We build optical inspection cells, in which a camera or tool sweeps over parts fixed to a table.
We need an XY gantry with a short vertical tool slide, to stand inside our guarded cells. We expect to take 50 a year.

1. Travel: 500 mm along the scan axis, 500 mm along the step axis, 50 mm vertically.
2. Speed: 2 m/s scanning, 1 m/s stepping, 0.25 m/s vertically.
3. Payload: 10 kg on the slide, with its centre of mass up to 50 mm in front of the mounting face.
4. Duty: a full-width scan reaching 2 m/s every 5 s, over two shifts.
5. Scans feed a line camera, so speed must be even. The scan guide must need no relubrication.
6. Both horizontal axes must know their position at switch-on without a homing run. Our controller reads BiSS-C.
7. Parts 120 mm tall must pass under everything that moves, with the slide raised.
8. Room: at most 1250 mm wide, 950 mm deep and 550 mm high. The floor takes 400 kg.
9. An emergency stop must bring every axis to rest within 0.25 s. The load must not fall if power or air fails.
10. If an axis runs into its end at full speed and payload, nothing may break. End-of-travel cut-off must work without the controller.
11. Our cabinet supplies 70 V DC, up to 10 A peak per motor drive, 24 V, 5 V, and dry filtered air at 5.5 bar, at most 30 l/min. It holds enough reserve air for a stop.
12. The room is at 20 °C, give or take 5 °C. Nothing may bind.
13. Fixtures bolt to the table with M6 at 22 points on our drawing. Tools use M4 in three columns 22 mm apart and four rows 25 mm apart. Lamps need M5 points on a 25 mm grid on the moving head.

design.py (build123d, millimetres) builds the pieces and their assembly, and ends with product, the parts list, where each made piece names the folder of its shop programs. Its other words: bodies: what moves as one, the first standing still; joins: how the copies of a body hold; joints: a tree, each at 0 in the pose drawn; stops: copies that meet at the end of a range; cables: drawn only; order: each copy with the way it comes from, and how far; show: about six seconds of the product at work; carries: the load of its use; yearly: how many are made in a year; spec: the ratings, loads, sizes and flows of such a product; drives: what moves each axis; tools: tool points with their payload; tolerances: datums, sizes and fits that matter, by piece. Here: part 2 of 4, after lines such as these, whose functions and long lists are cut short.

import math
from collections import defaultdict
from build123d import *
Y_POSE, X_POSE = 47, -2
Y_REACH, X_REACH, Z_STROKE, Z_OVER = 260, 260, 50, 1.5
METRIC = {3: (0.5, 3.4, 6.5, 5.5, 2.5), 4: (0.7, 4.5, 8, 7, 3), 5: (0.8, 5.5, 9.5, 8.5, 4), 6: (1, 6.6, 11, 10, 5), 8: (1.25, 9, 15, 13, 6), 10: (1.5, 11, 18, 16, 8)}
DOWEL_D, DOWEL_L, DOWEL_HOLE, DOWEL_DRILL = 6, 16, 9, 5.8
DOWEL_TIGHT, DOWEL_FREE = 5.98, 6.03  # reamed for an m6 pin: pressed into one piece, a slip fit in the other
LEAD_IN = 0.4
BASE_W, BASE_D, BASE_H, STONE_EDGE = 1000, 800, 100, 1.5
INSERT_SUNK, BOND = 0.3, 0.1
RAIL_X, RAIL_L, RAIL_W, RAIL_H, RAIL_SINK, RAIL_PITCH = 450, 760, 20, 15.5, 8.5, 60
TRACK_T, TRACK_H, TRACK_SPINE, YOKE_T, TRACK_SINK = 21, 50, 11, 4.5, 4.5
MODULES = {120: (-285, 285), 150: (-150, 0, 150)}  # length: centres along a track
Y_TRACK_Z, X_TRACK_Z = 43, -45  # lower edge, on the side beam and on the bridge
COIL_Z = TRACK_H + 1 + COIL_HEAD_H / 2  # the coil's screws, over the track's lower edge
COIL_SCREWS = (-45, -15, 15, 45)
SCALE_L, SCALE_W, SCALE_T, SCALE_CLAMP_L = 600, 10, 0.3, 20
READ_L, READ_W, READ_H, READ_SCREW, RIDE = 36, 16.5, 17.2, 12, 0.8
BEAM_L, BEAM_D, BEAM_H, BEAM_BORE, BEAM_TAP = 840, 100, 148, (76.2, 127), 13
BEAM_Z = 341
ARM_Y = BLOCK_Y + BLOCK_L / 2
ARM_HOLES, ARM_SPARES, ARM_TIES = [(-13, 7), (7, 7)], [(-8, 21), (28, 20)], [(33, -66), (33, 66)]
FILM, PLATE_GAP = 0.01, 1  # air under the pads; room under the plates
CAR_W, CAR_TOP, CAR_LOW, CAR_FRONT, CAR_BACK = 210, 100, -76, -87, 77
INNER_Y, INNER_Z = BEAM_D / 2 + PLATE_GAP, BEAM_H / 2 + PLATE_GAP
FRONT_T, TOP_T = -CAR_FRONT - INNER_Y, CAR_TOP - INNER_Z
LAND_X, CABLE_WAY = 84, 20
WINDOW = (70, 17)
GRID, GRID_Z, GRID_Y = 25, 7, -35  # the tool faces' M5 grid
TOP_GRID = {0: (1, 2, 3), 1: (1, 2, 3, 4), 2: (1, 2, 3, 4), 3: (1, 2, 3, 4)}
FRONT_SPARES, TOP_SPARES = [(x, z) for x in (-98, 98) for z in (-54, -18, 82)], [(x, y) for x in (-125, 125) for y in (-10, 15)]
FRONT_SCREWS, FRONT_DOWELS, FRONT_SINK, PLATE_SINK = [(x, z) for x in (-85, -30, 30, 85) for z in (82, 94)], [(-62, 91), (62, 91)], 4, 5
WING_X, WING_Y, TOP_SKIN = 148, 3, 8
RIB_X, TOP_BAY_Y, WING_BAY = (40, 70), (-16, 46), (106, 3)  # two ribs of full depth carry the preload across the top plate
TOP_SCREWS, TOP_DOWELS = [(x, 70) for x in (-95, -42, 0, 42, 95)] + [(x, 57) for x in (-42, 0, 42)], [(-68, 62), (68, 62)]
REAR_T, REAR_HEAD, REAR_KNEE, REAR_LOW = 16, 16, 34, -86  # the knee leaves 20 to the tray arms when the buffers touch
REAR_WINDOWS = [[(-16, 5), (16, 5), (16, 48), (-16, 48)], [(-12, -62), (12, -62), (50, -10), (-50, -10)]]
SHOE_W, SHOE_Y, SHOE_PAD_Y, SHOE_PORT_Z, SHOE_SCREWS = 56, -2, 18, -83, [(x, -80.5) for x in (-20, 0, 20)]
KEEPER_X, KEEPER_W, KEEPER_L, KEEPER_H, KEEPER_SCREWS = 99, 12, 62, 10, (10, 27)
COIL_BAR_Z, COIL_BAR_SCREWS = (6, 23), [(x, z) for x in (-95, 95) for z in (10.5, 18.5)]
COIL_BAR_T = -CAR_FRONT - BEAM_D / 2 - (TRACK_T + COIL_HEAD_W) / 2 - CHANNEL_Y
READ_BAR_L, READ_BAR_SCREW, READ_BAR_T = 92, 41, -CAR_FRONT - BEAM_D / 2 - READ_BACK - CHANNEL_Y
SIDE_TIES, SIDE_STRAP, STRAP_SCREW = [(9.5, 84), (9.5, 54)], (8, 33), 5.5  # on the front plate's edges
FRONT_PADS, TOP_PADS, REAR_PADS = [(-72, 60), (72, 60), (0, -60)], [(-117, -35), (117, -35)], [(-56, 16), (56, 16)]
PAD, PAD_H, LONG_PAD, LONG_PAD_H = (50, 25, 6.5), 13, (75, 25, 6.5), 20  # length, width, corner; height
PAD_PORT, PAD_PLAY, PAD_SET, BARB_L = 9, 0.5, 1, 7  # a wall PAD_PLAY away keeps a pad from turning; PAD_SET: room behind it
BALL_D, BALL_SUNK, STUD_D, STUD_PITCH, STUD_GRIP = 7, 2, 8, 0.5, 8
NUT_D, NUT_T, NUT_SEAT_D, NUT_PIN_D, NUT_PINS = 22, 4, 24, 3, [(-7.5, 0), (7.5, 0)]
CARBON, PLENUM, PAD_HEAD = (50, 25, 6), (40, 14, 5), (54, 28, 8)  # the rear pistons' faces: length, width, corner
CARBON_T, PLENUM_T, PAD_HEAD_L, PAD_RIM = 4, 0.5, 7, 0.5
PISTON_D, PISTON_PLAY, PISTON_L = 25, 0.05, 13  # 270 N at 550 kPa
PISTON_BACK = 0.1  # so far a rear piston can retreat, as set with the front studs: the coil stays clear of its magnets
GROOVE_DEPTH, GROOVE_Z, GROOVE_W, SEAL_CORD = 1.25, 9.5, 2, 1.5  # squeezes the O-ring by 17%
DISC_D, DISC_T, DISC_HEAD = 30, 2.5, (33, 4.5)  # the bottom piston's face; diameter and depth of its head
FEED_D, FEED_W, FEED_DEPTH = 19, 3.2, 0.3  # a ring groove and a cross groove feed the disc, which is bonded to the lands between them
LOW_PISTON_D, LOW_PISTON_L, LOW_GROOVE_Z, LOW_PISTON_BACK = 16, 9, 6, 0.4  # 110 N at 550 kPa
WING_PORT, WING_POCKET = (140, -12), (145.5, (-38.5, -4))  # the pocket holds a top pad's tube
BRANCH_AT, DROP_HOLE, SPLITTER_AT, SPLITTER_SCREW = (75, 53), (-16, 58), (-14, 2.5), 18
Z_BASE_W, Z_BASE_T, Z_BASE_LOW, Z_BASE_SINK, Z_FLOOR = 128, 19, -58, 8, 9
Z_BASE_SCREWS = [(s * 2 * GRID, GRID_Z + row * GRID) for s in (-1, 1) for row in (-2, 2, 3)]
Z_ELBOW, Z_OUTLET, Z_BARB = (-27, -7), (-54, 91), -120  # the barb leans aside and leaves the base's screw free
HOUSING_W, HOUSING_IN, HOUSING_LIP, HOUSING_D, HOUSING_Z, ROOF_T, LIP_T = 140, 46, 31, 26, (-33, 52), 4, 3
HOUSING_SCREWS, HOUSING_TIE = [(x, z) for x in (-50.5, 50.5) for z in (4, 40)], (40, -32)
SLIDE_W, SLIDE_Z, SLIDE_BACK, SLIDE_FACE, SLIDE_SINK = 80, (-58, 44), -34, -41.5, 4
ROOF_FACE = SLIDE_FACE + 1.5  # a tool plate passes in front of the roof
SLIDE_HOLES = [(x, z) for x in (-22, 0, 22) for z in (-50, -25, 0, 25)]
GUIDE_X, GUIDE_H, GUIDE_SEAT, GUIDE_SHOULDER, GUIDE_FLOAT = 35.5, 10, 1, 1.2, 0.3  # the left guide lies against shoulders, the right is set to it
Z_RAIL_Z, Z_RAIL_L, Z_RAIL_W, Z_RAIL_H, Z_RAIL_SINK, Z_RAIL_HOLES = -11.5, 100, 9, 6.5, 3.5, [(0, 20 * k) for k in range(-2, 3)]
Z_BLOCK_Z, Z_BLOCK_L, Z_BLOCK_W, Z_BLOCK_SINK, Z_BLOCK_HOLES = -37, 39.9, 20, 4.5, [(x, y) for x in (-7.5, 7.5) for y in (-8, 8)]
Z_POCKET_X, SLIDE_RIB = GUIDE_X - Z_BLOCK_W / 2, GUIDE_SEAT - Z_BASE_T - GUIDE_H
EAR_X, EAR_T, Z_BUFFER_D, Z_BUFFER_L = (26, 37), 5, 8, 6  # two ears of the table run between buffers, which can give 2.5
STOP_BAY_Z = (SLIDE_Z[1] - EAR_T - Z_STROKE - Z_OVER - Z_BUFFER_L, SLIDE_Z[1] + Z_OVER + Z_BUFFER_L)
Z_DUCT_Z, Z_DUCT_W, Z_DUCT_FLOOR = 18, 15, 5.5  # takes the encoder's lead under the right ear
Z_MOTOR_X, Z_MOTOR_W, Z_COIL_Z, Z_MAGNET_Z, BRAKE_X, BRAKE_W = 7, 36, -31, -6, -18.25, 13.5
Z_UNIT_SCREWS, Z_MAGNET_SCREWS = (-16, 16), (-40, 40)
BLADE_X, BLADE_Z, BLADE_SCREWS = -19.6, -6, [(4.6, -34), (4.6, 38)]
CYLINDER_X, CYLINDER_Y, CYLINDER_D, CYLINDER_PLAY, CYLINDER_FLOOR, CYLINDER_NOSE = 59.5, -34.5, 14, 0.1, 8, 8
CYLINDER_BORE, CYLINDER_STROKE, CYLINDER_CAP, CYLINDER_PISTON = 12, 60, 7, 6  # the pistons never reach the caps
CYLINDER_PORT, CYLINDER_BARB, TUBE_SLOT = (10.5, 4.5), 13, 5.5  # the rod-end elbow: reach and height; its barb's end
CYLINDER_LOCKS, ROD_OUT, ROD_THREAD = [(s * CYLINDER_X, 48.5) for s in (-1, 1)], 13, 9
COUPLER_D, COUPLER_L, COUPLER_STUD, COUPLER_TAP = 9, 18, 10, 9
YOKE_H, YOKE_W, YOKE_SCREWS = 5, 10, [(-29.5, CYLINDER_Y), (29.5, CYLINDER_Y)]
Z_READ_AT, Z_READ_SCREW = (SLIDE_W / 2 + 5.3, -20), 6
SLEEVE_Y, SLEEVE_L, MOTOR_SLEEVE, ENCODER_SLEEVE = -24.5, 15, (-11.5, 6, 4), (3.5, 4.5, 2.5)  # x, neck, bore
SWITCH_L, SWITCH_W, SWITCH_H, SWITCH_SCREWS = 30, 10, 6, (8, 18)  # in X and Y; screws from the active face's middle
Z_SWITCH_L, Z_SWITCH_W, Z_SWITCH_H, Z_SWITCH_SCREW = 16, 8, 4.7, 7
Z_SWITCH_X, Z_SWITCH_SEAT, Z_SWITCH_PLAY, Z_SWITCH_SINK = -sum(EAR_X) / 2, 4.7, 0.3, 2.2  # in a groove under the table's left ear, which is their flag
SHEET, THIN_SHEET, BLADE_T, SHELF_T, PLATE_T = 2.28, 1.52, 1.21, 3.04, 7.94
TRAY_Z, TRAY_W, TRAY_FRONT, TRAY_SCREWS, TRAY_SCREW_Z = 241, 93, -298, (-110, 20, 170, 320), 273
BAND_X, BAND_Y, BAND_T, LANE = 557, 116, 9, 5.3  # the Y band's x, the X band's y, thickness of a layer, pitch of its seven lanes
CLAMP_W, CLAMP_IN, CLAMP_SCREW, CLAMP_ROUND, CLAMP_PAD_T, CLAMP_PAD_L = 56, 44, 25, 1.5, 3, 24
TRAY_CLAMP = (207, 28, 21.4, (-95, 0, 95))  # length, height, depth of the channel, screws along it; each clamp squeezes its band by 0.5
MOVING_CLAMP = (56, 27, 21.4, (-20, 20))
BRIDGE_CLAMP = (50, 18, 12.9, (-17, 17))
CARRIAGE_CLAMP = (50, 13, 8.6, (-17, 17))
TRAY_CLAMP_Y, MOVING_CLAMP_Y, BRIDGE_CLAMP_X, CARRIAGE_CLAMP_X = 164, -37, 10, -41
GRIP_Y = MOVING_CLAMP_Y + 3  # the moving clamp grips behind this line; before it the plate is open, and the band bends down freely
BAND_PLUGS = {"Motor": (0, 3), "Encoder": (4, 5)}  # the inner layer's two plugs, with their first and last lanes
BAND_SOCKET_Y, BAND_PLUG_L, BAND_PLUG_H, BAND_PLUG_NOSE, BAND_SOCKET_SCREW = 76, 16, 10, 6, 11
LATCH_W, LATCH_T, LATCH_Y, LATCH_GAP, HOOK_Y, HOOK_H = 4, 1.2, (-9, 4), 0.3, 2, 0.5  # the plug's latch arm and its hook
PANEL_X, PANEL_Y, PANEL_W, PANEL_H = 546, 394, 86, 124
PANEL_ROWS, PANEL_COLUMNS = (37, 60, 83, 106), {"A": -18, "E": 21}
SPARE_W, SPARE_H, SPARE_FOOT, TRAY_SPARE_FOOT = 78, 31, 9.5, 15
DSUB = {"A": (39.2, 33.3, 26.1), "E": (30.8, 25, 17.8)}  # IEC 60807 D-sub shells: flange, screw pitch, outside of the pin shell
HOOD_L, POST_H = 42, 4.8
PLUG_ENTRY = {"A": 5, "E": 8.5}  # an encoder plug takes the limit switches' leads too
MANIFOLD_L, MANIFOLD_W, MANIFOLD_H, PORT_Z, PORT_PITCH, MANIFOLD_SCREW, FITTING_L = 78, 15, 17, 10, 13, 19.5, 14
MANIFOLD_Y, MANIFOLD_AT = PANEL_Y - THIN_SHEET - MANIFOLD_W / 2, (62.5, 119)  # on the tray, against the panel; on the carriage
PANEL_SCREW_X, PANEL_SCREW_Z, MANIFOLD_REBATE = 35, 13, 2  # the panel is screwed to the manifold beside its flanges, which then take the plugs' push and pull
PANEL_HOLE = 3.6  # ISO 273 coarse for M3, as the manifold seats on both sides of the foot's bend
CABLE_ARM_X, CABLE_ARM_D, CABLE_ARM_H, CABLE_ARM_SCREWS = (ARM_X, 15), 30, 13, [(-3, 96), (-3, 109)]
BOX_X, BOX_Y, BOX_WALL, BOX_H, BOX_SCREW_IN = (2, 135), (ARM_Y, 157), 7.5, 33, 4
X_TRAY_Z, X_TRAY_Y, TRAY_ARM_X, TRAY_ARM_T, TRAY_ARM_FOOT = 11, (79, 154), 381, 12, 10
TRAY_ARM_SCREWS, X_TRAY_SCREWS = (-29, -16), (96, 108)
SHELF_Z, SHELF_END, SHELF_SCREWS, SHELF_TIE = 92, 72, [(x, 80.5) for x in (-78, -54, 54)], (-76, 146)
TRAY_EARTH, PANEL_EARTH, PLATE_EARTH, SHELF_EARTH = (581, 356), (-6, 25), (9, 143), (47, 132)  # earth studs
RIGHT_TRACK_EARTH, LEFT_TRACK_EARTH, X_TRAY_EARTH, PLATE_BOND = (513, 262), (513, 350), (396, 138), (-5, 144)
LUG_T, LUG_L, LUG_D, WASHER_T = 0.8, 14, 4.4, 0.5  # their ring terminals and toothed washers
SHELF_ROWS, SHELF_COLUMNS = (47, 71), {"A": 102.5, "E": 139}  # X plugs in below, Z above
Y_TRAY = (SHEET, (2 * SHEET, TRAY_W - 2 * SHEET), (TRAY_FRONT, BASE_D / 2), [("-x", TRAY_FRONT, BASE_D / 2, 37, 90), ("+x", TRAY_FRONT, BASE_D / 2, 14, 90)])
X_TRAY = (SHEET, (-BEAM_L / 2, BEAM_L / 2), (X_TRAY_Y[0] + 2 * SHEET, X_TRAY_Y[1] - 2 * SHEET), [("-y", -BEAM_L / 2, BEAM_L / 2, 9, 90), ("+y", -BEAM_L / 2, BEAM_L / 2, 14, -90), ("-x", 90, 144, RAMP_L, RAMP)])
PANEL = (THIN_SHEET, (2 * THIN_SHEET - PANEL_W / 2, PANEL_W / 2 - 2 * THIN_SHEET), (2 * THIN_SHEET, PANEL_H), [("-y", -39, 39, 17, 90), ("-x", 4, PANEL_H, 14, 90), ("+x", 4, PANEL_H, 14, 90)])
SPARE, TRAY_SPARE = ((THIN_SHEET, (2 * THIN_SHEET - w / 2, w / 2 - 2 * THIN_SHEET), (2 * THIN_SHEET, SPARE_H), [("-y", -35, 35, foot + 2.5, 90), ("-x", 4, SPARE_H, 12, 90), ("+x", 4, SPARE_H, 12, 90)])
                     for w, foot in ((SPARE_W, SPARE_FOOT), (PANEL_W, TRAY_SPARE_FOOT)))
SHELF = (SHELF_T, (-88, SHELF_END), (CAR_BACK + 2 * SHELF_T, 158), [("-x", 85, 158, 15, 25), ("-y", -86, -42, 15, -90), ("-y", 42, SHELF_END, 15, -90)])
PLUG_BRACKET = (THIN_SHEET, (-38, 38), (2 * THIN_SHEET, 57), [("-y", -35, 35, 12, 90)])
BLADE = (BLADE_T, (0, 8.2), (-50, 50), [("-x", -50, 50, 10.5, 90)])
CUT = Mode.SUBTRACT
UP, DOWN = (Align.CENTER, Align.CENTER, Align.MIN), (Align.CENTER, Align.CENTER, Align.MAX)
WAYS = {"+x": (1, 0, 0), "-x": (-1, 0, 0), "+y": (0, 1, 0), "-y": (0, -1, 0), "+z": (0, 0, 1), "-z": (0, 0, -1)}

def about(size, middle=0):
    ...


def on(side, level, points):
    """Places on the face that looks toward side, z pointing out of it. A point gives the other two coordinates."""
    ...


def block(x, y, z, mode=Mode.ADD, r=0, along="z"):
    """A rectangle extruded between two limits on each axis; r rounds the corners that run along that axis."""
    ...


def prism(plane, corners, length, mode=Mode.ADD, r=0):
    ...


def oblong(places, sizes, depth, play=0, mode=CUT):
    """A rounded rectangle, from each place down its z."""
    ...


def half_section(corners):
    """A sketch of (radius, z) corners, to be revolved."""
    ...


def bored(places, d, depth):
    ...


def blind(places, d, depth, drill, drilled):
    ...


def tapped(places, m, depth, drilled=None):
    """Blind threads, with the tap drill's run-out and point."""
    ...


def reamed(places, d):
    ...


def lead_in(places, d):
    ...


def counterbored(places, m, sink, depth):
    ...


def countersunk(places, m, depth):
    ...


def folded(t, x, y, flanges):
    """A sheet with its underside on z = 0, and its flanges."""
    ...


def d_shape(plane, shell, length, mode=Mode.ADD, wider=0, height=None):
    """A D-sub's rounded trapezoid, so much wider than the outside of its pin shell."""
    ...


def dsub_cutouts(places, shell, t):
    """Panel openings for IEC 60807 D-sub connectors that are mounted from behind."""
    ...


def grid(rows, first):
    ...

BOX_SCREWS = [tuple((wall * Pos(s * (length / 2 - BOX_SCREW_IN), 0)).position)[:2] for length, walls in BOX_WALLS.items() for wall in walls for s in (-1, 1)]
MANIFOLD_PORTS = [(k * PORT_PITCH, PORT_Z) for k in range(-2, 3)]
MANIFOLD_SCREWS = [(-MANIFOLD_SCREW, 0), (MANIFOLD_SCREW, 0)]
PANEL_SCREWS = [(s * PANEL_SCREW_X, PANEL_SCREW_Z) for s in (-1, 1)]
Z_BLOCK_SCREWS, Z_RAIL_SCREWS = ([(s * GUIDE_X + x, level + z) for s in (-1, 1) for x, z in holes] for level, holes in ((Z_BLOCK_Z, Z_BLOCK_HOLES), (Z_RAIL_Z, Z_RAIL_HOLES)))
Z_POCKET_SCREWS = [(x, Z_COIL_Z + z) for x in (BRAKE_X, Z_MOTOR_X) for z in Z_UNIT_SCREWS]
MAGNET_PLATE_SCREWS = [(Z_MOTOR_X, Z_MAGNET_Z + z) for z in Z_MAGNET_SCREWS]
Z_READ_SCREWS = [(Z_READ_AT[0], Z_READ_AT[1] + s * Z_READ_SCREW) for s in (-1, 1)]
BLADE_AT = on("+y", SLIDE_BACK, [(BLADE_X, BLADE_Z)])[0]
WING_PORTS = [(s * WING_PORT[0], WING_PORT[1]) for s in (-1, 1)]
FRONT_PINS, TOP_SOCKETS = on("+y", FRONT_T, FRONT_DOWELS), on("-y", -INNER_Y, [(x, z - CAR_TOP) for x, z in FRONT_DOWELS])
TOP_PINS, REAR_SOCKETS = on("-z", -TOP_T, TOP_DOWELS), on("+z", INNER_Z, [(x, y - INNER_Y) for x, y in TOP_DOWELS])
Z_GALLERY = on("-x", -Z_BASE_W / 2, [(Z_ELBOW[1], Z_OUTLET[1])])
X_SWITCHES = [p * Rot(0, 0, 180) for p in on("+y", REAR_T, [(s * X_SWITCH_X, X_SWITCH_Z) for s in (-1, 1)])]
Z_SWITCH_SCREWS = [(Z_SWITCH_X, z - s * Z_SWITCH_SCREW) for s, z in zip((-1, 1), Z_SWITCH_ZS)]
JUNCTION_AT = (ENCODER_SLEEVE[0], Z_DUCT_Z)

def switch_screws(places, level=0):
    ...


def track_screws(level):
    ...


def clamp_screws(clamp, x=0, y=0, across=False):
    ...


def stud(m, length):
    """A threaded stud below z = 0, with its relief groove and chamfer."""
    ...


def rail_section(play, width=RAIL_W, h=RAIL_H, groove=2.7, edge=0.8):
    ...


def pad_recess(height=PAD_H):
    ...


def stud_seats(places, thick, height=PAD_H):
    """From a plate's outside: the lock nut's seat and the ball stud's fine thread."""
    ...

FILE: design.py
def make_top_plate():
    half = [(WING_X, -INNER_Y), (WING_X, WING_Y), (CAR_W / 2, CAR_BACK)]
    with BuildPart() as plate:
        prism(Plane.XY, half + [(-x, y) for x, y in reversed(half)], -TOP_T, r=3)
        for x, y in ((about(2 * RIB_X[0]), TOP_BAY_Y), (about(2 * CABLE_WAY), (-INNER_Y - 10, 0)), *((about(26, s * 21), (0, CAR_BACK + 10)) for s in (-1, 1))):
            block(x, y, (-TOP_T, -TOP_SKIN), CUT, 7)  # lightening, and the way of cables and tubes
        oblong(on("-z", -TOP_T, TOP_PADS), PAD, pad_recess(), PAD_PLAY)
        for s in (-1, 1):
            block((s * RIB_X[1], s * WING_BAY[0]), (WING_BAY[1], TOP_BAY_Y[1]), (-TOP_T, -TOP_SKIN), CUT, 7)
            block((s * RIB_X[1], s * WING_POCKET[0]), WING_POCKET[1], (-TOP_T, pad_recess() - TOP_T), CUT, 7)
        stud_seats(on("+z", 0, TOP_PADS), TOP_T)
        holes = grid(TOP_GRID, GRID_Y)  # the upper tool face: 30 x M5
        solid = [(x, y) for x, y in holes if abs(x) < RIB_X[1] and (y == GRID_Y or abs(x) > RIB_X[0])]
        tapped(on("+z", 0, solid), 5, 10)
        bored(on("+z", 0, [p for p in holes if p not in solid] + WING_PORTS), 5, TOP_T - pad_recess())
        tapped(on("+z", 0, TOP_SPARES), 4, 8)
        counterbored(on("+z", 0, TOP_SCREWS), 4, PLATE_SINK, TOP_T)
        reamed(TOP_PINS, DOWEL_TIGHT)
        reamed(TOP_SOCKETS, DOWEL_FREE)
        tapped(on("-y", -INNER_Y, [(x, z - CAR_TOP) for x, z in FRONT_SCREWS]), 4, 9.2, 10.4)
        tapped(on("+y", CAR_BACK, [(x, z - CAR_TOP) for x, z in SHELF_SCREWS]), 4, 8)
        tapped(on("+z", 0, [BRANCH_AT]), 3, 7)
        bored(on("+z", 0, [DROP_HOLE]), 6.5, TOP_SKIN)
        bored(on("+z", 0, [(SPLITTER_AT[0] + s * SPLITTER_SCREW, SPLITTER_AT[1]) for s in (-1, 1)]), 3, TOP_SKIN)
    return plate.part


def make_rear_plate():
    half = [(SHOE_W / 2, REAR_LOW), (CAR_W / 2, REAR_KNEE), (CAR_W / 2, INNER_Z)]
    with BuildPart() as plate:
        prism(Plane.XZ, half + [(-x, z) for x, z in reversed(half)], -REAR_T)
        block(about(CAR_W), (0, CAR_BACK - INNER_Y), (INNER_Z - REAR_HEAD, INNER_Z))
        for window in REAR_WINDOWS:
            prism(Plane.XZ, window, -REAR_T, CUT, 7)
        recess = PAD_HEAD_L - PLATE_GAP + PAD_PLAY
        oblong(on("-y", 0, REAR_PADS), PAD_HEAD, recess, PAD_PLAY)  # the preload cylinders
        bored(on("-y", 0, REAR_PADS), PISTON_D, PISTON_L - PLATE_GAP + PISTON_BACK)
        lead_in(on("-y", recess, REAR_PADS), PISTON_D)
        bored(on("+y", REAR_T, REAR_PADS), 5, REAR_T)
        counterbored(on("+y", REAR_T, SHOE_SCREWS), 4, PLATE_SINK, REAR_T)
        tapped(on("+z", INNER_Z, [(x, y - INNER_Y) for x, y in TOP_SCREWS]), 4, 11.5)
        reamed(REAR_SOCKETS, DOWEL_FREE)
        tapped(switch_screws(X_SWITCHES), 3, 7.5)
    return plate.part


def make_bottom_plate():
    with BuildPart() as plate:
        block(about(SHOE_W), (SHOE_Y, INNER_Y), (REAR_LOW + INNER_Z, 0))
        fillet(plate.edges().filter_by(Axis.Z).group_by(Axis.Y)[0], 6)
        recess = DISC_HEAD[1] - PLATE_GAP + LOW_PISTON_BACK
        bored([Pos(0, SHOE_PAD_Y)], DISC_HEAD[0] + 2 * PAD_PLAY, recess)  # the bottom piston's cylinder
        bored([Pos(0, SHOE_PAD_Y)], LOW_PISTON_D, LOW_PISTON_L)
        lead_in([Pos(0, SHOE_PAD_Y, -recess)], LOW_PISTON_D)
        blind(on("+x", SHOE_W / 2, [(SHOE_PAD_Y, SHOE_PORT_Z + INNER_Z)]), 3, 5, 2.5, (SHOE_W - LOW_PISTON_D) / 2 - 3)
        bored(on("+x", SHOE_W / 2, [(SHOE_PAD_Y, SHOE_PORT_Z + INNER_Z)]), 1.8, SHOE_W / 2)
        tapped(on("+y", INNER_Y, [(x, z + INNER_Z) for x, z in SHOE_SCREWS]), 4, 10.5)
    return plate.part


def make_air_pad(sizes=PAD, height=PAD_H):
    """A porous graphite face at z = 0, a port in one end, and the ball's socket with its retainer in the back"""
    port = on("+x", sizes[0] / 2, [(0, PAD_PORT)])
    with BuildPart() as pad:
        oblong([Pos(0, 0, height)], sizes, height, mode=Mode.ADD)
        with Locations((0, 0, height - BALL_SUNK)):
            Sphere(BALL_D / 2 + 0.01, mode=CUT)
        bored(port, 3, 5)
        bored(port, 2, 15)
    return pad.part


def make_ball_stud():
    top = PAD_SET + STUD_GRIP + NUT_T
    with BuildPart() as ball_stud:
        with Locations((0, 0, -BALL_SUNK)):
            Sphere(BALL_D / 2)
        revolve(half_section([(0, 0), (2.3, 0), (2.3, PAD_SET), (STUD_D / 2, PAD_SET), (STUD_D / 2, top - 0.3), (STUD_D / 2 - 0.3, top), (0, top)]), Axis.Z)
        hexagon(4, top, -4, CUT)
    return ball_stud.part


def make_stud_lock_nut():
    with BuildPart() as nut:
        Cylinder(NUT_D / 2, NUT_T, align=UP)
        chamfer(nut.edges().sort_by(Axis.Z)[-1], LEAD_IN)
        Hole(STUD_D / 2)
        with Locations(*NUT_PINS):  # for a face pin spanner
            Hole(NUT_PIN_D / 2)
    return nut.part


def piston_spigot(bore, start, groove, end):
    r, root = (bore - PISTON_PLAY) / 2, bore / 2 - GROOVE_DEPTH
    revolve(half_section([(0, start), (r, start), (r, groove), (root, groove), (root, groove + GROOVE_W), (r, groove + GROOVE_W),
                          (r, end - LEAD_IN), (r - LEAD_IN, end), (0, end)]), Axis.Z)


def make_preload_piston():
    """z = 0 is the bearing face, which is lapped once the carbon is bonded in. The piston can tilt 8 mrad in its bore"""
    face = on("-z", 0, [(0, 0)])
    with BuildPart() as piston:
        piston_spigot(PISTON_D, PAD_HEAD_L, GROOVE_Z, PISTON_L)
        oblong([Pos(0, 0, PAD_HEAD_L)], PAD_HEAD, PAD_HEAD_L - PAD_RIM, mode=Mode.ADD)
        oblong(face, CARBON, CARBON_T, BOND / 2)
        oblong(face, PLENUM, CARBON_T + PLENUM_T)
        Hole(1)
    return piston.part


def make_bottom_piston():
    """Likewise, with a round face. Its stroke takes up the play of the bottom plate's screws"""
    face, (head, length) = on("-z", 0, [(0, 0)]), DISC_HEAD
    with BuildPart() as piston:
        piston_spigot(LOW_PISTON_D, length, LOW_GROOVE_Z, LOW_PISTON_L)
        with Locations((0, 0, length)):
            Cylinder(head / 2, length - PAD_RIM, align=DOWN)
        bored(face, DISC_D + BOND, DISC_T)
        with BuildSketch(Plane.XY.offset(DISC_T)):
            Circle((FEED_D + FEED_W) / 2)
            Circle((FEED_D - FEED_W) / 2, mode=CUT)
            Rectangle(FEED_D, FEED_W)
        extrude(amount=FEED_DEPTH, mode=CUT)
        Hole(1)
    return piston.part


def make_carbon_disc():
    with BuildPart() as carbon:
        Cylinder(DISC_D / 2, DISC_T, align=UP)
    return carbon.part


def make_porous_carbon():
    with BuildPart() as carbon:
        oblong([Pos(0, 0, CARBON_T)], CARBON, CARBON_T, mode=Mode.ADD)
    return carbon.part


def make_keeper_bar():
    with BuildPart() as bar:
        block(about(KEEPER_W), (0, KEEPER_L), (-KEEPER_H, 0))
        counterbored(on("-z", -KEEPER_H, [(0, y) for y in KEEPER_SCREWS]), 4, PLATE_SINK, KEEPER_H)
    return bar.part


def make_coil_bar():
    with BuildPart() as bar:
        block(about(CAR_W - 2), (0, COIL_BAR_T), COIL_BAR_Z)
        bored(on("+y", COIL_BAR_T, COIL_BAR_SCREWS + [(x, X_TRACK_Z + COIL_Z) for x in COIL_SCREWS]), 3, COIL_BAR_T)
    return bar.part


def make_readhead_bar():
    with BuildPart() as bar:
        block(about(READ_BAR_L), (0, READ_BAR_T), about(WINDOW[1]), r=2, along="y")
        bored(on("+y", READ_BAR_T, [(s * x, 0) for s in (-1, 1) for x in (READ_SCREW, READ_BAR_SCREW)]), 3.6, READ_BAR_T)  # wide, to set the readhead
    return bar.part


def make_shield_strap():
    with BuildPart() as strap:
        block(about(9.5), (-26, 10), (0, BLADE_T), r=1)
        bored(on("+z", BLADE_T, [(0, -STRAP_SCREW), (0, STRAP_SCREW)]), METRIC[3][1], BLADE_T)
    return strap.part


# ======== Z slide

def make_z_base():
    with BuildPart() as base:
        block(about(Z_BASE_W), (-Z_BASE_T, 0), (Z_BASE_LOW, CAR_TOP))
        block(about(2 * Z_POCKET_X), (-Z_BASE_T, -Z_FLOOR), (Z_BASE_LOW, 0), CUT)  # for coil and brake
        block(about(2 * HOUSING_IN), (-Z_BASE_T, -Z_FLOOR), STOP_BAY_Z, CUT, 7, "y")  # for the table's ears and their buffers
        block(about(2 * HOUSING_IN), (-Z_BASE_T, -Z_DUCT_FLOOR), about(Z_DUCT_W, Z_DUCT_Z), CUT, 7, "y")
        block(about(Z_SWITCH_W + Z_SWITCH_PLAY, Z_SWITCH_X), (-Z_BASE_T, -Z_SWITCH_SEAT), STOP_BAY_Z, CUT, 3.3, "y")  # for the limit switches
        counterbored(on("+y", 0, Z_SWITCH_SCREWS + [JUNCTION_AT]), 3, Z_SWITCH_SINK, Z_FLOOR)
        bored(on("+y", 0, Z_SWITCH_SCREWS), 3.8, Z_FLOOR)  # wide, to set the switches from behind
        shoulder = GUIDE_X + Z_BLOCK_W / 2
        block((-shoulder, shoulder + GUIDE_FLOAT), (-Z_BASE_T, GUIDE_SEAT - Z_BASE_T), (Z_BASE_LOW, 0), CUT)  # the blocks' seats
        counterbored(on("-y", -Z_BASE_T, Z_BASE_SCREWS), 5, Z_BASE_SINK, Z_BASE_T)
        counterbored(on("+y", 0, Z_BLOCK_SCREWS), 3, Z_BLOCK_SINK, Z_BASE_T)
        counterbored(on("+y", 0, HOUSING_SCREWS + Z_POCKET_SCREWS), 3, PLATE_SINK, Z_BASE_T)
        tapped(Z_GALLERY, 5, 6.5, Z_BASE_W / 2 + Z_ELBOW[0] + 1)  # balance air
        tapped(on("+z", CAR_TOP, [Z_ELBOW]), 5, 5.5, CAR_TOP - Z_OUTLET[1] + 1)
        tapped(on("-y", -Z_BASE_T, [Z_OUTLET]), 5, 5.5, Z_BASE_T + Z_ELBOW[1] + 1)
    return base.part

def make_z_housing():
    low, top = HOUSING_Z
    cylinders = [(s * CYLINDER_X, CYLINDER_Y + Z_BASE_T) for s in (-1, 1)]
    with BuildPart() as housing:
        block(about(HOUSING_W), (-HOUSING_D, 0), HOUSING_Z)
        block((-HOUSING_IN, HOUSING_IN), (LIP_T - HOUSING_D, 0), (low - 10, top - ROOF_T), CUT, 5, "y")
        block((-HOUSING_LIP, HOUSING_LIP), (-HOUSING_D, 0), (low - 10, top - ROOF_T), CUT, 3.5, "y")
        block((-HOUSING_LIP, HOUSING_LIP), (-HOUSING_D, ROOF_FACE + Z_BASE_T), HOUSING_Z, CUT)
        block((HOUSING_LIP, Z_READ_AT[0] + 4.7), (LIP_T - HOUSING_D, 0), (low - 10, Z_READ_AT[1] + 16), CUT, 5, "y")  # for the readhead
        bored(on("+z", top, cylinders), CYLINDER_D, top - low - CYLINDER_FLOOR)
        lead_in(on("+z", top, cylinders), CYLINDER_D)
        bored(on("-z", low, cylinders), CYLINDER_NOSE + 0.5, CYLINDER_FLOOR)
        for x, y in cylinders:  # the way of the tube down to the rod-end elbow
            block(about(TUBE_SLOT, x), (y, 0), (low + CYLINDER_FLOOR + 0.5, top + 10), CUT, 2.6, "y")
        bored(on("-y", -HOUSING_D, CYLINDER_LOCKS), 3, CYLINDER_D / 2)
        for x, neck, _ in (MOTOR_SLEEVE, ENCODER_SLEEVE):
            bored(on("+z", top, [(x, SLEEVE_Y + Z_BASE_T)]), neck, ROOF_T)
        countersunk(on("-y", -HOUSING_D, Z_READ_SCREWS), 3, LIP_T)
        tapped(on("+y", 0, HOUSING_SCREWS), 3, 7.5)
    return housing.part


def make_z_table():
    with BuildPart() as table:
        block(about(SLIDE_W), (SLIDE_FACE, SLIDE_RIB), SLIDE_Z)
        block(about(2 * EAR_X[0]), (SLIDE_BACK, SLIDE_RIB), SLIDE_Z, CUT)  # for magnets and brake blade
        block((Z_RAIL_W / 2 - GUIDE_X, -EAR_X[0]), (SLIDE_RIB, SLIDE_RIB + GUIDE_SHOULDER), (SLIDE_Z[0], SLIDE_Z[1] - 20))  # the left rail's shoulder
        for s in (-1, 1):
            block((s * EAR_X[0], s * EAR_X[1]), (SLIDE_RIB, -Z_FLOOR - 1), (SLIDE_Z[1] - EAR_T, SLIDE_Z[1]))
        bored(on("-y", SLIDE_FACE, SLIDE_HOLES), 4, SLIDE_BACK - SLIDE_FACE)  # the tool face: 12 x M4; a tool over 62 wide takes a spacer of 4
        counterbored(on("-y", SLIDE_FACE, MAGNET_PLATE_SCREWS), 3, SLIDE_SINK, SLIDE_BACK - SLIDE_FACE)
        tapped(on("+y", SLIDE_RIB, Z_RAIL_SCREWS), 3, 6.5)
        bored([BLADE_AT * Pos(*p) for p in BLADE_SCREWS], 3, SLIDE_BACK - SLIDE_FACE)
        tapped(on("-z", SLIDE_Z[0], YOKE_SCREWS), 3, 7, 9)
    return table.part


def make_z_yoke():
    with BuildPart() as yoke:
        block(about(2 * CYLINDER_X + 12), about(YOKE_W, CYLINDER_Y), (-YOKE_H, 0), r=3)
        bored(on("+z", 0, YOKE_SCREWS), METRIC[3][1], YOKE_H)
        bored(on("+z", 0, [(s * CYLINDER_X, CYLINDER_Y) for s in (-1, 1)]), METRIC[4][1], YOKE_H)
    return yoke.part


def make_rod_coupler():
    with BuildPart() as coupler:
        Cylinder(COUPLER_D / 2, COUPLER_L, align=UP)
        chamfer(coupler.edges().sort_by(Axis.Z)[-1], LEAD_IN)
        stud(4, COUPLER_STUD)
        tapped(on("+z", COUPLER_L, [(0, 0)]), 4, COUPLER_TAP)
    return coupler.part


def sleeve(neck, bore):
    r, lip = neck / 2, neck / 2 + 0.5
    with BuildPart() as tube:
        revolve(half_section([(bore / 2, SLEEVE_L), (lip, SLEEVE_L), (lip, 0), (r, 0), (r, -ROOF_T), (lip, -ROOF_T), (r - 0.2, -ROOF_T - 1.5), (bore / 2, -ROOF_T - 1.5)]), Axis.Z)
    return tube.part


def make_motor_cable_sleeve():
    return sleeve(*MOTOR_SLEEVE[1:])


def make_encoder_cable_sleeve():
    return sleeve(*ENCODER_SLEEVE[1:])


def make_brake_fin():
    with BuildPart() as blade:
        folded(*BLADE)
        bored(on("+z", BLADE_T, BLADE_SCREWS), METRIC[3][1], BLADE_T)
    return blade.part


def z_rail_section(play):
    return rail_section(play, Z_RAIL_W, Z_RAIL_H, 0.8, 0.3)


def make_z_rail():
    with BuildPart() as rail:
        prism(Plane.XZ.offset(-Z_RAIL_L / 2), z_rail_section(0), Z_RAIL_L)
        bored(on("+z", Z_RAIL_H, Z_RAIL_HOLES), 6, Z_RAIL_SINK)
        bored(on("+z", Z_RAIL_H, Z_RAIL_HOLES), 3.5, Z_RAIL_H)
    return rail.part


def make_z_rail_block():
    with BuildPart() as runner:
        block(about(Z_BLOCK_W), about(Z_BLOCK_L - 10), (2, GUIDE_H))
        block(about(Z_BLOCK_W - 0.6), about(Z_BLOCK_L), (2, GUIDE_H - 0.4), r=0.8, along="y")  # end caps and wipers
        prism(Plane.XZ.offset(-Z_BLOCK_L), z_rail_section(0.03), 2 * Z_BLOCK_L, CUT)
        bored(on("+z", GUIDE_H, Z_BLOCK_HOLES), 3, 3)
    return runner.part


def make_z_buffer():
    with BuildPart() as buffer:
        Cylinder(Z_BUFFER_D / 2, Z_BUFFER_L, align=UP)
        fillet(buffer.edges().sort_by(Axis.Z)[-1], 0.8)
    return buffer.part


def make_z_motor_coil():
    with BuildPart() as coil:
        block(about(Z_MOTOR_W), (-18.3, 0), about(48), r=2, along="y")
        bored(on("+y", 0, [(0, z) for z in Z_UNIT_SCREWS]), 3, 7.5)
    return coil.part


def make_z_magnet_plate():
    with BuildPart() as plate:
        block(about(Z_MOTOR_W), (0, 3.5), about(100))
        for k in range(8):
            block(about(Z_MOTOR_W - 2), (3.5, 6), about(10.5, 12 * k - 42))
        bored(on("-y", 0, [(0, z) for z in Z_MAGNET_SCREWS]), 3, 5.5)
    return plate.part


def make_z_brake():
    with BuildPart() as brake:
        block(about(BRAKE_W), (-21.5, 0), (-22, 24), r=2, along="y")
        block(about(BLADE_T + 0.5, BLADE_X - 1.5 * BLADE_T - BRAKE_X), (-22, -11.5), about(48), CUT)  # the jaws, released
        bored(on("+y", 0, [(0, z) for z in Z_UNIT_SCREWS]), 3, 7.5)
    return brake.part


def make_z_readhead():
    with BuildPart() as head:
        block(about(8.4), (0, 12.7), about(20.5), r=1, along="y")
        bored(on("-y", 0, [(0, -Z_READ_SCREW), (0, Z_READ_SCREW)]), 3, 6.5)
    return head.part


def make_cylinder_barrel():
    """The air enters under the piston, by the elbow in the rod-end cap, and lifts it. The upper room breathes through the top cap."""
    length, r, top = HOUSING_Z[1] - HOUSING_Z[0] - CYLINDER_FLOOR, (CYLINDER_D - CYLINDER_PLAY) / 2, CYLINDER_CAP + CYLINDER_STROKE + CYLINDER_PISTON
    nose, bore, (reach, level) = CYLINDER_NOSE / 2, CYLINDER_BORE / 2, CYLINDER_PORT
    with BuildPart() as barrel:
        revolve(half_section([(2.03, -CYLINDER_FLOOR), (nose, -CYLINDER_FLOOR), (nose, 0), (r, 0), (r, length), (4.5, length), (4.5, length - 1.5), (0.8, length - 1.5),
                              (0.8, top), (bore, top), (bore, CYLINDER_CAP), (2.03, CYLINDER_CAP)]), Axis.Z)
        block(about(4), (bore, reach + 2), about(4, level + 0.5))
        barbs([Pos(0, reach, level)], CYLINDER_BARB - level)
        bored([Pos(0, reach, CYLINDER_BARB)], 1.6, CYLINDER_BARB - level + 0.8)
        bored(on("+y", reach + 1, [(0, level)]), 1.8, reach - 2)
        bored([Pos(0, 4.2, CYLINDER_CAP)], 2, CYLINDER_CAP - level + 1)
    return barrel.part


def make_cylinder_rod():
    tip, r, low = -CYLINDER_FLOOR - ROD_OUT, CYLINDER_BORE / 2 - 0.03, CYLINDER_CAP + (CYLINDER_STROKE + Z_STROKE) / 2
    with BuildPart() as rod:
        revolve(half_section([(0, tip), (2, tip), (2, low), (r, low), (r, low + CYLINDER_PISTON), (0, low + CYLINDER_PISTON)]), Axis.Z)
    return rod.part


# ======== Cable hardware

def make_y_tray():
    x0 = BASE_W / 2
    with BuildPart() as tray:
        folded(*Y_TRAY)
        bored(on("-x", 0, [(y, TRAY_SCREW_Z - TRAY_Z) for y in TRAY_SCREWS]), 4.8, SHEET)
        bored(on("-z", 0, clamp_screws(TRAY_CLAMP, BAND_X - x0, TRAY_CLAMP_Y) + [(PANEL_X - x0 + x, MANIFOLD_Y) for x, _ in MANIFOLD_SCREWS]), METRIC[3][1], SHEET)
        block((25, 75), (285, 340), (0, SHEET), CUT, 6)  # for the user's lines
        bored(on("-z", 0, [(x - x0, y) for x, y in (TRAY_EARTH, RIGHT_TRACK_EARTH, LEFT_TRACK_EARTH)]), METRIC[4][1], SHEET)
    return tray.part


def make_x_tray():
    with BuildPart() as tray:
        folded(*X_TRAY)
        bored(on("-z", 0, [(s * TRAY_ARM_X, y) for s in (-1, 1) for y in X_TRAY_SCREWS]), 4.8, SHEET)
        bored(on("-z", 0, clamp_screws(BRIDGE_CLAMP, BRIDGE_CLAMP_X, BAND_Y, across=True)), METRIC[3][1], SHEET)
        bored(on("-z", 0, [X_TRAY_EARTH]), METRIC[4][1], SHEET)
    return tray.part


def make_tray_arm():
    reach = X_TRAY_Y[1] - BEAM_D / 2 - 8
    with BuildPart() as arm:
        with BuildSketch(Plane.YZ) as side:
            Polygon((0, -36), (TRAY_ARM_FOOT, -36), (TRAY_ARM_FOOT, -5), (reach, -5), (reach, X_TRAY_Z), (0, X_TRAY_Z), align=None)
            fillet(side.vertices().sort_by_distance((TRAY_ARM_FOOT, -5, 0))[0], 7)
        extrude(amount=TRAY_ARM_T / 2, both=True)
        bored(on("-y", 0, [(0, z) for z in TRAY_ARM_SCREWS]), METRIC[4][1], TRAY_ARM_FOOT)
        tapped(on("+z", X_TRAY_Z, [(0, y - BEAM_D / 2) for y in X_TRAY_SCREWS]), 4, 8)
    return arm.part


def make_connector_panel():
    with BuildPart() as panel:
        folded(*PANEL)
        for shell, x in PANEL_COLUMNS.items():
            dsub_cutouts(on("+z", THIN_SHEET, [(x, y) for y in PANEL_ROWS]), shell, THIN_SHEET)
        block(about(4 * PORT_PITCH + 11), about(10, THIN_SHEET + PORT_Z), (0, THIN_SHEET), CUT, 2)  # for the air fittings
        bored(on("-z", 0, [PANEL_EARTH]), METRIC[4][1], THIN_SHEET)
        bored(on("-z", 0, [(x, THIN_SHEET + z) for x, z in PANEL_SCREWS]), PANEL_HOLE, THIN_SHEET)
        bored(on("-y", 0, [(x, PANEL_Y - MANIFOLD_Y) for x, _ in MANIFOLD_SCREWS]), PANEL_HOLE, THIN_SHEET)
    return panel.part


def make_user_bracket(form=SPARE, foot=SPARE_FOOT):
    with BuildPart() as bracket:
        folded(*form)
        for shell, x in (("A", 15), ("E", -18.5)):  # openings for the user's D-sub connectors
            block(about(DSUB[shell][2] + 1, x), about(14, 18), (0, THIN_SHEET), CUT, 3)
            block(about(DSUB[shell][1] + 2, x), about(4, 18), (0, THIN_SHEET), CUT, 1.6)
        bored(on("-y", 0, [(x, foot) for x, _ in MANIFOLD_SCREWS]), METRIC[3][1], THIN_SHEET)
    return bracket.part


def make_tray_user_bracket():
    return make_user_bracket(TRAY_SPARE, TRAY_SPARE_FOOT)


def make_carriage_shelf():
    with BuildPart() as shelf:
        folded(*SHELF)
        block((-8, 40), (88, 150), (0, SHELF_T), CUT, 4)  # the air tubes rise here
        bored(on("-z", 0, clamp_screws(CARRIAGE_CLAMP, CARRIAGE_CLAMP_X, BAND_Y, across=True) + [(MANIFOLD_AT[0], MANIFOLD_AT[1] + y) for y, _ in MANIFOLD_SCREWS]), METRIC[3][1], SHELF_T)
        bored(on("-y", CAR_BACK, [(x, z - SHELF_Z) for x, z in SHELF_SCREWS]) + on("-z", 0, [SHELF_EARTH]), METRIC[4][1], SHELF_T)
    return shelf.part


PLUG_BRACKET_AT = on("-x", SHELF_END, [(MANIFOLD_AT[1], SHELF_Z)])[0]


def make_plug_bracket():
    with BuildPart() as bracket:
        folded(*PLUG_BRACKET)
        for shell, y in SHELF_COLUMNS.items():
            dsub_cutouts([PLUG_BRACKET_AT.inverse() * p for p in on("+x", SHELF_END, [(y, z) for z in SHELF_ROWS])], shell, THIN_SHEET)
        bored(on("-y", 0, [(x, SPARE_FOOT) for x, _ in MANIFOLD_SCREWS]), METRIC[3][1], THIN_SHEET)
    return bracket.part


def make_band_clamp(sizes):
    length, height, channel, _ = sizes
    with BuildPart() as clamp:
        Box(CLAMP_W, length, height, align=UP)
        fillet(clamp.edges().filter_by(Axis.Y).group_by(Axis.Z)[-1], CLAMP_ROUND)
        Box(CLAMP_IN, length, channel, align=UP, mode=CUT)
        tapped(on("-z", 0, clamp_screws(sizes)), 3, 7.5, height)
    return clamp.part


def make_clamp_pad():
    with BuildPart() as pad:
        Box(CLAMP_IN - 1, CLAMP_PAD_L, CLAMP_PAD_T, align=UP)
    return pad.part


def make_cable_arm():
    with BuildPart() as arm:
        block(CABLE_ARM_X, (0, CABLE_ARM_D), (0, CABLE_ARM_H))
        bored(on("+y", CABLE_ARM_D, ARM_HOLES), METRIC[4][1], CABLE_ARM_D)
        bored(on("+z", CABLE_ARM_H, [(x, y - ARM_Y) for x, y in CABLE_ARM_SCREWS]), 4, CABLE_ARM_H)
    return arm.part


CABLE_PLATE_WINDOW = (40, 122), (100, 130)  # the right motor's and encoder's leads drop here
MOVING_CLAMP_SCREWS = clamp_screws(MOVING_CLAMP, BAND_X - RAIL_X, MOVING_CLAMP_Y)
BAND_SOCKETS = {use: (BAND_X - RAIL_X + (sum(lanes) / 2 - 3) * LANE, BAND_SOCKET_Y) for use, lanes in BAND_PLUGS.items()}
BAND_SOCKET_SCREWS = [(x, y + BAND_SOCKET_SCREW) for x, y in BAND_SOCKETS.values()]


def make_cable_plate():
    inner, front, left, right = BAND_X - RAIL_X - CLAMP_W / 2 - 1, MOVING_CLAMP_Y - MOVING_CLAMP[0] / 2, BOX_X[0] - 14, BOX_X[1] + 1
    with BuildPart() as plate:
        prism(Plane.XY, [(inner, front), (right, front), (right, BOX_Y[1]), (left, BOX_Y[1]), (left, BOX_Y[0]), (inner, BOX_Y[0])], PLATE_T)
        fillet(plate.edges().filter_by(Axis.Z).sort_by_distance((inner, BOX_Y[0], 0))[0], 7)
        block(*CABLE_PLATE_WINDOW, (0, PLATE_T), CUT, 7)
        block(about(CLAMP_IN - 1, BAND_X - RAIL_X), (front - 10, GRIP_Y), (0, PLATE_T), CUT, 1)
        countersunk(on("+z", PLATE_T, CABLE_ARM_SCREWS), 4, PLATE_T)
        bored(on("+z", PLATE_T, BOX_SCREWS), 3, PLATE_T)
        bored(on("+z", PLATE_T, [PLATE_EARTH, PLATE_BOND]), 4, PLATE_T)
        bored(on("+z", PLATE_T, MOVING_CLAMP_SCREWS + BAND_SOCKET_SCREWS), METRIC[3][1], PLATE_T)
    return plate.part


def make_box_wall(length):
    with BuildPart() as wall:
        Box(length, BOX_WALL, BOX_H, align=UP)
        with GridLocations(length - 2 * BOX_SCREW_IN, 0, 2, 1):
            Hole(METRIC[3][1] / 2)
    return wall.part


def make_box_lid():
    with BuildPart() as lid:
        block(BOX_X, BOX_Y, (0, SHEET), r=1)
        bored(on("+z", SHEET, BOX_SCREWS), METRIC[3][1], SHEET)
    return lid.part


def make_air_manifold():
    with BuildPart() as manifold:
        Box(MANIFOLD_L, MANIFOLD_W, MANIFOLD_H, align=UP)
        bored(on("+y", MANIFOLD_W / 2, MANIFOLD_PORTS), 5, MANIFOLD_W)  # M5 ports, a fitting in each end
        tapped(on("+z", MANIFOLD_H, MANIFOLD_SCREWS) + on("-z", 0, MANIFOLD_SCREWS), 3, 7.5, MANIFOLD_H / 2 + 0.5)
        tapped(on("+y", MANIFOLD_W / 2, PANEL_SCREWS), 3, 7.5)
        block(about(MANIFOLD_L), (MANIFOLD_W / 2 - MANIFOLD_REBATE, MANIFOLD_W / 2), (0, MANIFOLD_REBATE), CUT)  # clears the bend of the panel's foot
    return manifold.part


# ======== Connectors, fittings and fasteners

def hood(shell, entry=5):
    flange, pitch, _ = DSUB[shell]
    half = [(flange / 2, -3), (flange / 2, -15), (7.5, -31), (7.5, 6 - HOOD_L)]
    prism(Plane.XZ.offset(-7.5), half + [(-x, z) for x, z in reversed(half)], 15, r=2)
    with Locations((0, 0, -8)):
        Cone(8.2, 9, HOOD_L - 10, align=DOWN)
    with Locations((0, 0, -HOOD_L)):
        Cone(6, 8.2, 2, align=UP)
        Cylinder(entry / 2, 2, align=UP, mode=CUT)
    for s in (-1, 1):
        block((s * (pitch / 2 - 3.2), s * flange), about(6.4), (-HOOD_L, -3), CUT)  # room for the locking screws


def make_dsub(shell):
    """A panel connector; z = 0 lies against the back of the panel."""
    flange, pitch, _ = DSUB[shell]
    with BuildPart() as connector:
        block(about(flange), about(12.5), (-3, 0), r=1)
        d_shape(Plane.XY, shell, 6)
        d_shape(Plane.XY.offset(1.5), shell, 5, CUT, -0.9)
        hood(shell)
        bored(on("+z", 0, [(-pitch / 2, 0), (pitch / 2, 0)]), 3, 3)
    return connector.part


def make_dsub_plug(shell):
    flange, pitch, _ = DSUB[shell]
    with BuildPart() as plug:
        block(about(flange), about(12.5), (-3, 0), r=1)
        d_shape(Plane.XY, shell, POST_H + THIN_SHEET - 1.5, wider=-1.1)
        hood(shell, PLUG_ENTRY[shell])
        bored(on("+z", 0, [(-pitch / 2, 0), (pitch / 2, 0)]), 3.2, 3)
    return plug.part


def band_plug_body(use, length):
    """Builds the housing, and gives the section of the plug's nose, keyed by a cut corner."""
    first, last = BAND_PLUGS[use]
    width = (last - first + 1) * LANE - 0.4
    block(about(width), (0, length), (0, BAND_PLUG_H), r=1, along="y")
    x, top = width / 2 - 1.2, BAND_PLUG_H - 1.2
    return [(-x, 1.2), (x, 1.2), (x, top - 2), (x - 2, top), (-x, top)]


def make_band_socket(use):
    with BuildPart() as socket:
        prism(Plane.XZ, band_plug_body(use, BAND_PLUG_L), -BAND_PLUG_NOSE, CUT)
        block(about(LATCH_W + 0.4), (HOOK_Y - 0.1, LATCH_Y[1]), (BAND_PLUG_H - HOOK_H - 0.1, BAND_PLUG_H), CUT)  # takes the hook
        bored(on("-z", 0, [(0, BAND_SOCKET_SCREW)]), 3, 5)
    return socket.part


def make_band_plug(use):
    (root, tip), under, hook = LATCH_Y, BAND_PLUG_H + LATCH_GAP, BAND_PLUG_H - HOOK_H
    with BuildPart() as plug:
        prism(Plane.XZ, band_plug_body(use, -BAND_PLUG_L), -BAND_PLUG_NOSE)
        prism(Plane.YZ.offset(-LATCH_W / 2), [(root, BAND_PLUG_H), (root + 2, BAND_PLUG_H), (root + 2, under), (HOOK_Y, under), (HOOK_Y, hook), (HOOK_Y + 0.5, hook),
                                              (tip, under), (tip, under + LATCH_T), (root, under + LATCH_T)], LATCH_W)  # latch
    return plug.part


def hexagon(flats, start, length, mode=Mode.ADD):
    with BuildSketch(Plane.XY.offset(start)) as outline:
        RegularPolygon(flats / 2, 6, major_radius=False)
    extrude(outline.sketch, length, mode=mode)


def make_jack_post():
    with BuildPart() as post:
        hexagon(5, 0, POST_H)
        Cylinder(1.5, 5, align=DOWN)
        bored(on("+z", POST_H, [(0, 0)]), 3, 4)
    return post.part


def make_earth_ring_terminal():
    with BuildPart() as lug:
        Cylinder(4, LUG_T, align=UP)
        block((0, LUG_L), about(3), (0, LUG_T))
        Hole(2.15)
        with Locations(*on("+x", LUG_L, [(0, LUG_D / 2 + 0.1)])):
            Cylinder(LUG_D / 2, 8, align=DOWN)
            Cylinder(1.3, 3, align=DOWN, mode=CUT)
    return lug.part


def make_push_in_fitting(tube):
    with BuildPart() as fitting:
        revolve(half_section([(1.25, -4), (2.5, -4), (2.5, 0), (4.4, 0), (4.4, FITTING_L - 2.5), (3, FITTING_L - 2.5), (3, FITTING_L - 1.2), (4, FITTING_L - 1.2), (4, FITTING_L),
                              (tube / 2 + 0.05, FITTING_L), (tube / 2 + 0.05, 3), (1.25, 3)]), Axis.Z)
    return fitting.part


def make_push_in_elbow():
    with BuildPart() as elbow:
        hexagon(7, 0, 3)
        Cylinder(2.5, 3.5, align=DOWN)
        Cylinder(3.4, 13.5, align=UP)
        with Locations(*on("+x", 0, [(0, 9.5)])):
            Cylinder(3.2, 14, align=UP)
        bored(on("+x", 14, [(0, 9.5)]), 3.1, 15)
        bored(on("-z", -3.5, [(0, 0)]), 2, 13)
    return elbow.part


def barbs(places, length):
    with Locations(*places):
        Cylinder(1.2, length, align=UP)
        Cylinder(0.7, length, align=UP, mode=CUT)


BANJO_H, BANJO_REACH = 4.5, 10  # the barbs' height over the seat, and their ends


def make_banjo(*angles):
    with BuildPart() as banjo:
        Cylinder(4, 7, align=UP)
        hexagon(6, 7, 2)
        Cylinder(2.5, 3.5, align=DOWN)
        barbs([Rot(0, 0, a) * on("+x", 0, [(0, BANJO_H)])[0] for a in angles], BANJO_REACH)
        bored(on("-z", -3.5, [(0, 0)]), 2.6, 9.5)
    return banjo.part


def make_pad_barb():
    with BuildPart() as barb:
        hexagon(4.5, 0, 2)
        Cylinder(1.5, 3, align=DOWN)
        Cylinder(1.2, BARB_L, align=UP)
        Hole(0.7)
    return barb.part


def make_air_branch():
    with BuildPart() as branch:
        block(about(16), about(18), (0, 7), r=2)
        for place in on("+x", 0, [(-5, 5), (5, 5)]) + on("-x", 0, [(-5, 5), (5, 5)]):
            with Locations(place):
                Cylinder(3, 12, align=UP)
            with Locations(place * Pos(0, 0, 12)):
                Cylinder(4.2, 14, align=UP)
        bored(on("+x", 26, [(-5, 5), (5, 5)]), 3.1, 52)
        bored(on("+y", 5, [(5, 4.5)]), 2, 10)
        counterbored(on("+z", 9, [(0, 0)]), 3, 2, 9)
    return branch.part


SPLITTER_FRONT, SPLITTER_REAR = (-3, 3, 9), (-10, -2)  # its barbs


def make_air_splitter():
    with BuildPart() as splitter:
        block(about(2 * SPLITTER_SCREW + 8), about(10), (-9, 0), r=2)
        barbs(on("-y", 0, [(x, -5) for x in SPLITTER_FRONT]) + on("+y", 0, [(x, -5) for x in SPLITTER_REAR]), 11)
        bored(on("+x", 12, [(0, -5)]), 3, 24)
        bored(on("+z", 0, [(-SPLITTER_SCREW, 0), (SPLITTER_SCREW, 0)]), METRIC[3][1], 9)
    return splitter.part


TIE_FLOOR = 1.5


def make_cable_tie_mount():
    with BuildPart() as mount:
        block(about(9.5), about(19), (0, TIE_FLOOR), r=4)
        for y in (-5.2, 5.2):
            block(about(8.5), about(2.4, y), (0, 6))
            block(about(5), about(2.4, y), (TIE_FLOOR, 4.2), CUT)
        Hole(METRIC[3][1] / 2)
    return mount.part


def make_screw(kind, m, length):
    pitch, _, _, head, key = METRIC[m]
    with BuildPart() as screw:
        Cylinder(m / 2, length, align=DOWN)
        chamfer(screw.edges().sort_by(Axis.Z)[0], 0.6 * pitch)
        if kind == "Cap":
            revolve(half_section([(0, 0), (head / 2, 0), (head / 2, 0.9 * m), (head / 2 - 0.1 * m, m), (0, m)]), Axis.Z)
            hexagon(key, m, -0.55 * m, CUT)
        elif kind == "Button":
            revolve(half_section([(0, 0), (0.95 * m, 0), (0.95 * m, 0.1 * m), (0.75 * m, 0.37 * m), (0.4 * m, 0.55 * m), (0, 0.55 * m)]), Axis.Z)
            hexagon(key - 0.5, 0.55 * m, -0.35 * m, CUT)
        elif kind == "Countersunk":
            Cone(m / 2, 1.12 * m, 0.62 * m, align=DOWN)
            hexagon((m + 1) / 2, 0, -0.4 * m, CUT)
        else:
            hexagon(m / 2, 0, -length / 2, CUT)
    return screw.part


def make_dowel():
    with BuildPart() as dowel:
        Cylinder(DOWEL_D / 2, DOWEL_L, align=UP)
        chamfer(dowel.edges().filter_by(GeomType.CIRCLE), 0.5)
    return dowel.part


def make_dome_nut():
    with BuildPart() as nut:
        hexagon(7, 0, 3.2)
        Cylinder(3.25, 8, align=UP)
        fillet(nut.edges().sort_by(Axis.Z)[-1], 2.6)
        Cylinder(2, 5.6, align=UP, mode=CUT)
    return nut.part


def make_lock_nut():
    with BuildPart() as nut:
        hexagon(7, 0, 2)
        Hole(2)
    return nut.part


def make_toothed_washer():
    with BuildPart() as washer:
        Cylinder(4, WASHER_T, align=UP)
        Hole(2.15)
        with PolarLocations(4, 8):
            Box(1.8, 1.1, WASHER_T, align=UP, mode=CUT)
    return washer.part


def make_piston_seal(bore):
    with BuildPart() as ring:
        Torus((bore - GROOVE_DEPTH) / 2, SEAL_CORD / 2)
    return ring.part


# ======== Where each copy stands, in the order of assembly

AT, BODIES, JOINS, SCREWS = defaultdict(list), {"frame": [], "bridge": [], "carriage": [], "slide": []}, [], {}
STEPS = [[]]
BRIDGE = Pos(0, Y_POSE, BEAM_Z)
CARRIAGE = BRIDGE * Pos(X_POSE, 0, 0)
FACE, TOP = CARRIAGE * Pos(0, CAR_FRONT, 0), CARRIAGE * Pos(0, 0, CAR_TOP)
TURNS = {"Right": Rot(0, 0, 0), "Left": Rot(0, 0, 180)}


def put(body, piece, frame, places=(Pos(),), way="+z", travel=30, join=None):
    """Places copies in a frame, and lists them as steps; way is where each comes from, in its own axes."""
    names, steps = [], defaultdict(list)
    for place in places:
        at = frame * place
        AT[piece].append(at)
        names.append(f"{piece}-{len(AT[piece])}")
        steps[tuple(round(v, 3) + 0 for v in (at * Pos(WAYS[way])).position - at.position)].append(names[-1])
    BODIES[body] += names
    STEPS[-1] += [{"put": copies, "from": list(direction), "travel": travel} for direction, copies in steps.items()]
    JOINS.extend([name, *join] for name in names if join)
    return names


def screw(body, kind, m, length, frame, places, sink=0):
    name = f"{kind} screw M{m}x{length}, thread lock"
    SCREWS[name] = kind, m, length
    return put(body, name, frame, places, travel=length + sink + 2)


def aside():
    """What follows is built on the bench."""
    STEPS.append([])


def bring(group, direction, travel):
    steps = STEPS.pop()
    steps[0] = {"put": steps[0]["put"]}
    STEPS[-1] += [{"group": group, "steps": steps}, {"put": ["@" + group], "from": list(direction), "travel": travel}]


def together():
    """The last two steps are the parts of one bought unit."""
    last = STEPS[-1].pop()
    STEPS[-1][-1]["put"] += last["put"]


def fit_inserts(stone, frame, pattern):
    for m, places in pattern.items():
        put("frame", f"Insert M{m}", frame, [p * Pos(0, 0, -INSERT_SUNK) for p in places], join=(stone, "glue"))


def fit_track(body, frame):
    for length, centres in MODULES.items():
        for centre in centres:
            put(body, f"Magnet track {length}", frame, [Pos(centre, 0, 0)], "-y")
    screw(body, "Cap", 4, 25, frame, on("-y", TRACK_SINK - TRACK_T, track_screws(0)))


def fit_scale(body, frame, carrier):
    put(body, "Encoder scale", frame, travel=10, join=(carrier, "glue"))
    put(body, "Scale end clamp", frame, [turn * Pos(SCALE_L / 2, 0) for turn in TURNS.values()], travel=10, join=(carrier, "glue"))


def fit_ties(body, frame, places):
    put(body, "Cable tie mount", frame, places, travel=10)
    screw(body, "Button", 3, 6, frame, [p * Pos(0, 0, TIE_FLOOR) for p in places])

def fit_switches(body, frame, places):
    put(body, "Limit switch", frame, places, travel=10)
    screw(body, "Countersunk", 3, 12, frame, switch_screws(places, SWITCH_H))


def fit_dsubs(body, piece, shell, places, t):
    put(body, piece, Pos(), places, "-z", 10)
    put(body, "Jack post", Pos(), [p * Pos(s * DSUB[shell][1] / 2, 0, t) for p in places for s in (-1, 1)], travel=25)


def fit_earth(body, place, sheet=0):
    put(body, "Toothed washer", place, travel=10)  # bites through the anodising
    put(body, "Earth ring terminal", place * Pos(0, 0, WASHER_T), travel=10)
    screw(body, "Button", 4, 8, place, [Pos(0, 0, WASHER_T + LUG_T)])
    if sheet:
        put(body, "Dome nut", place, on("-z", -sheet, [(0, 0)]), travel=10)


def fit_pad(place, direction, long=False):
    """The pad's stud is screwed through its plate from inside, and locked from outside."""
    pad, ball_stud, sizes, height = ("Long air pad", "Long pad ball stud", LONG_PAD, LONG_PAD_H) if long else ("Air pad", "Ball stud", PAD, PAD_H)
    aside()
    put("carriage", pad, place)
    put("carriage", ball_stud, place * Pos(0, 0, height))
    together()
    put("carriage", "Pad barb", place, on("+x", sizes[0] / 2, [(0, PAD_PORT)]), travel=6)
    bring(f"air pad {len(AT['Stud lock nut']) + 1}", direction, 40)
    put("carriage", "Stud lock nut", place * Pos(0, 0, height + PAD_SET + STUD_GRIP - FILM), travel=20)


def fit_piston(place, direction, name, carbon, seal, groove):
    aside()
    piston, = put("carriage", name, place)
    put("carriage", carbon, place, way="-z", travel=8, join=(piston, "glue"))
    put("carriage", seal, place * Pos(0, 0, groove + GROOVE_W / 2), travel=8)
    bring(piston.lower(), direction, 20)
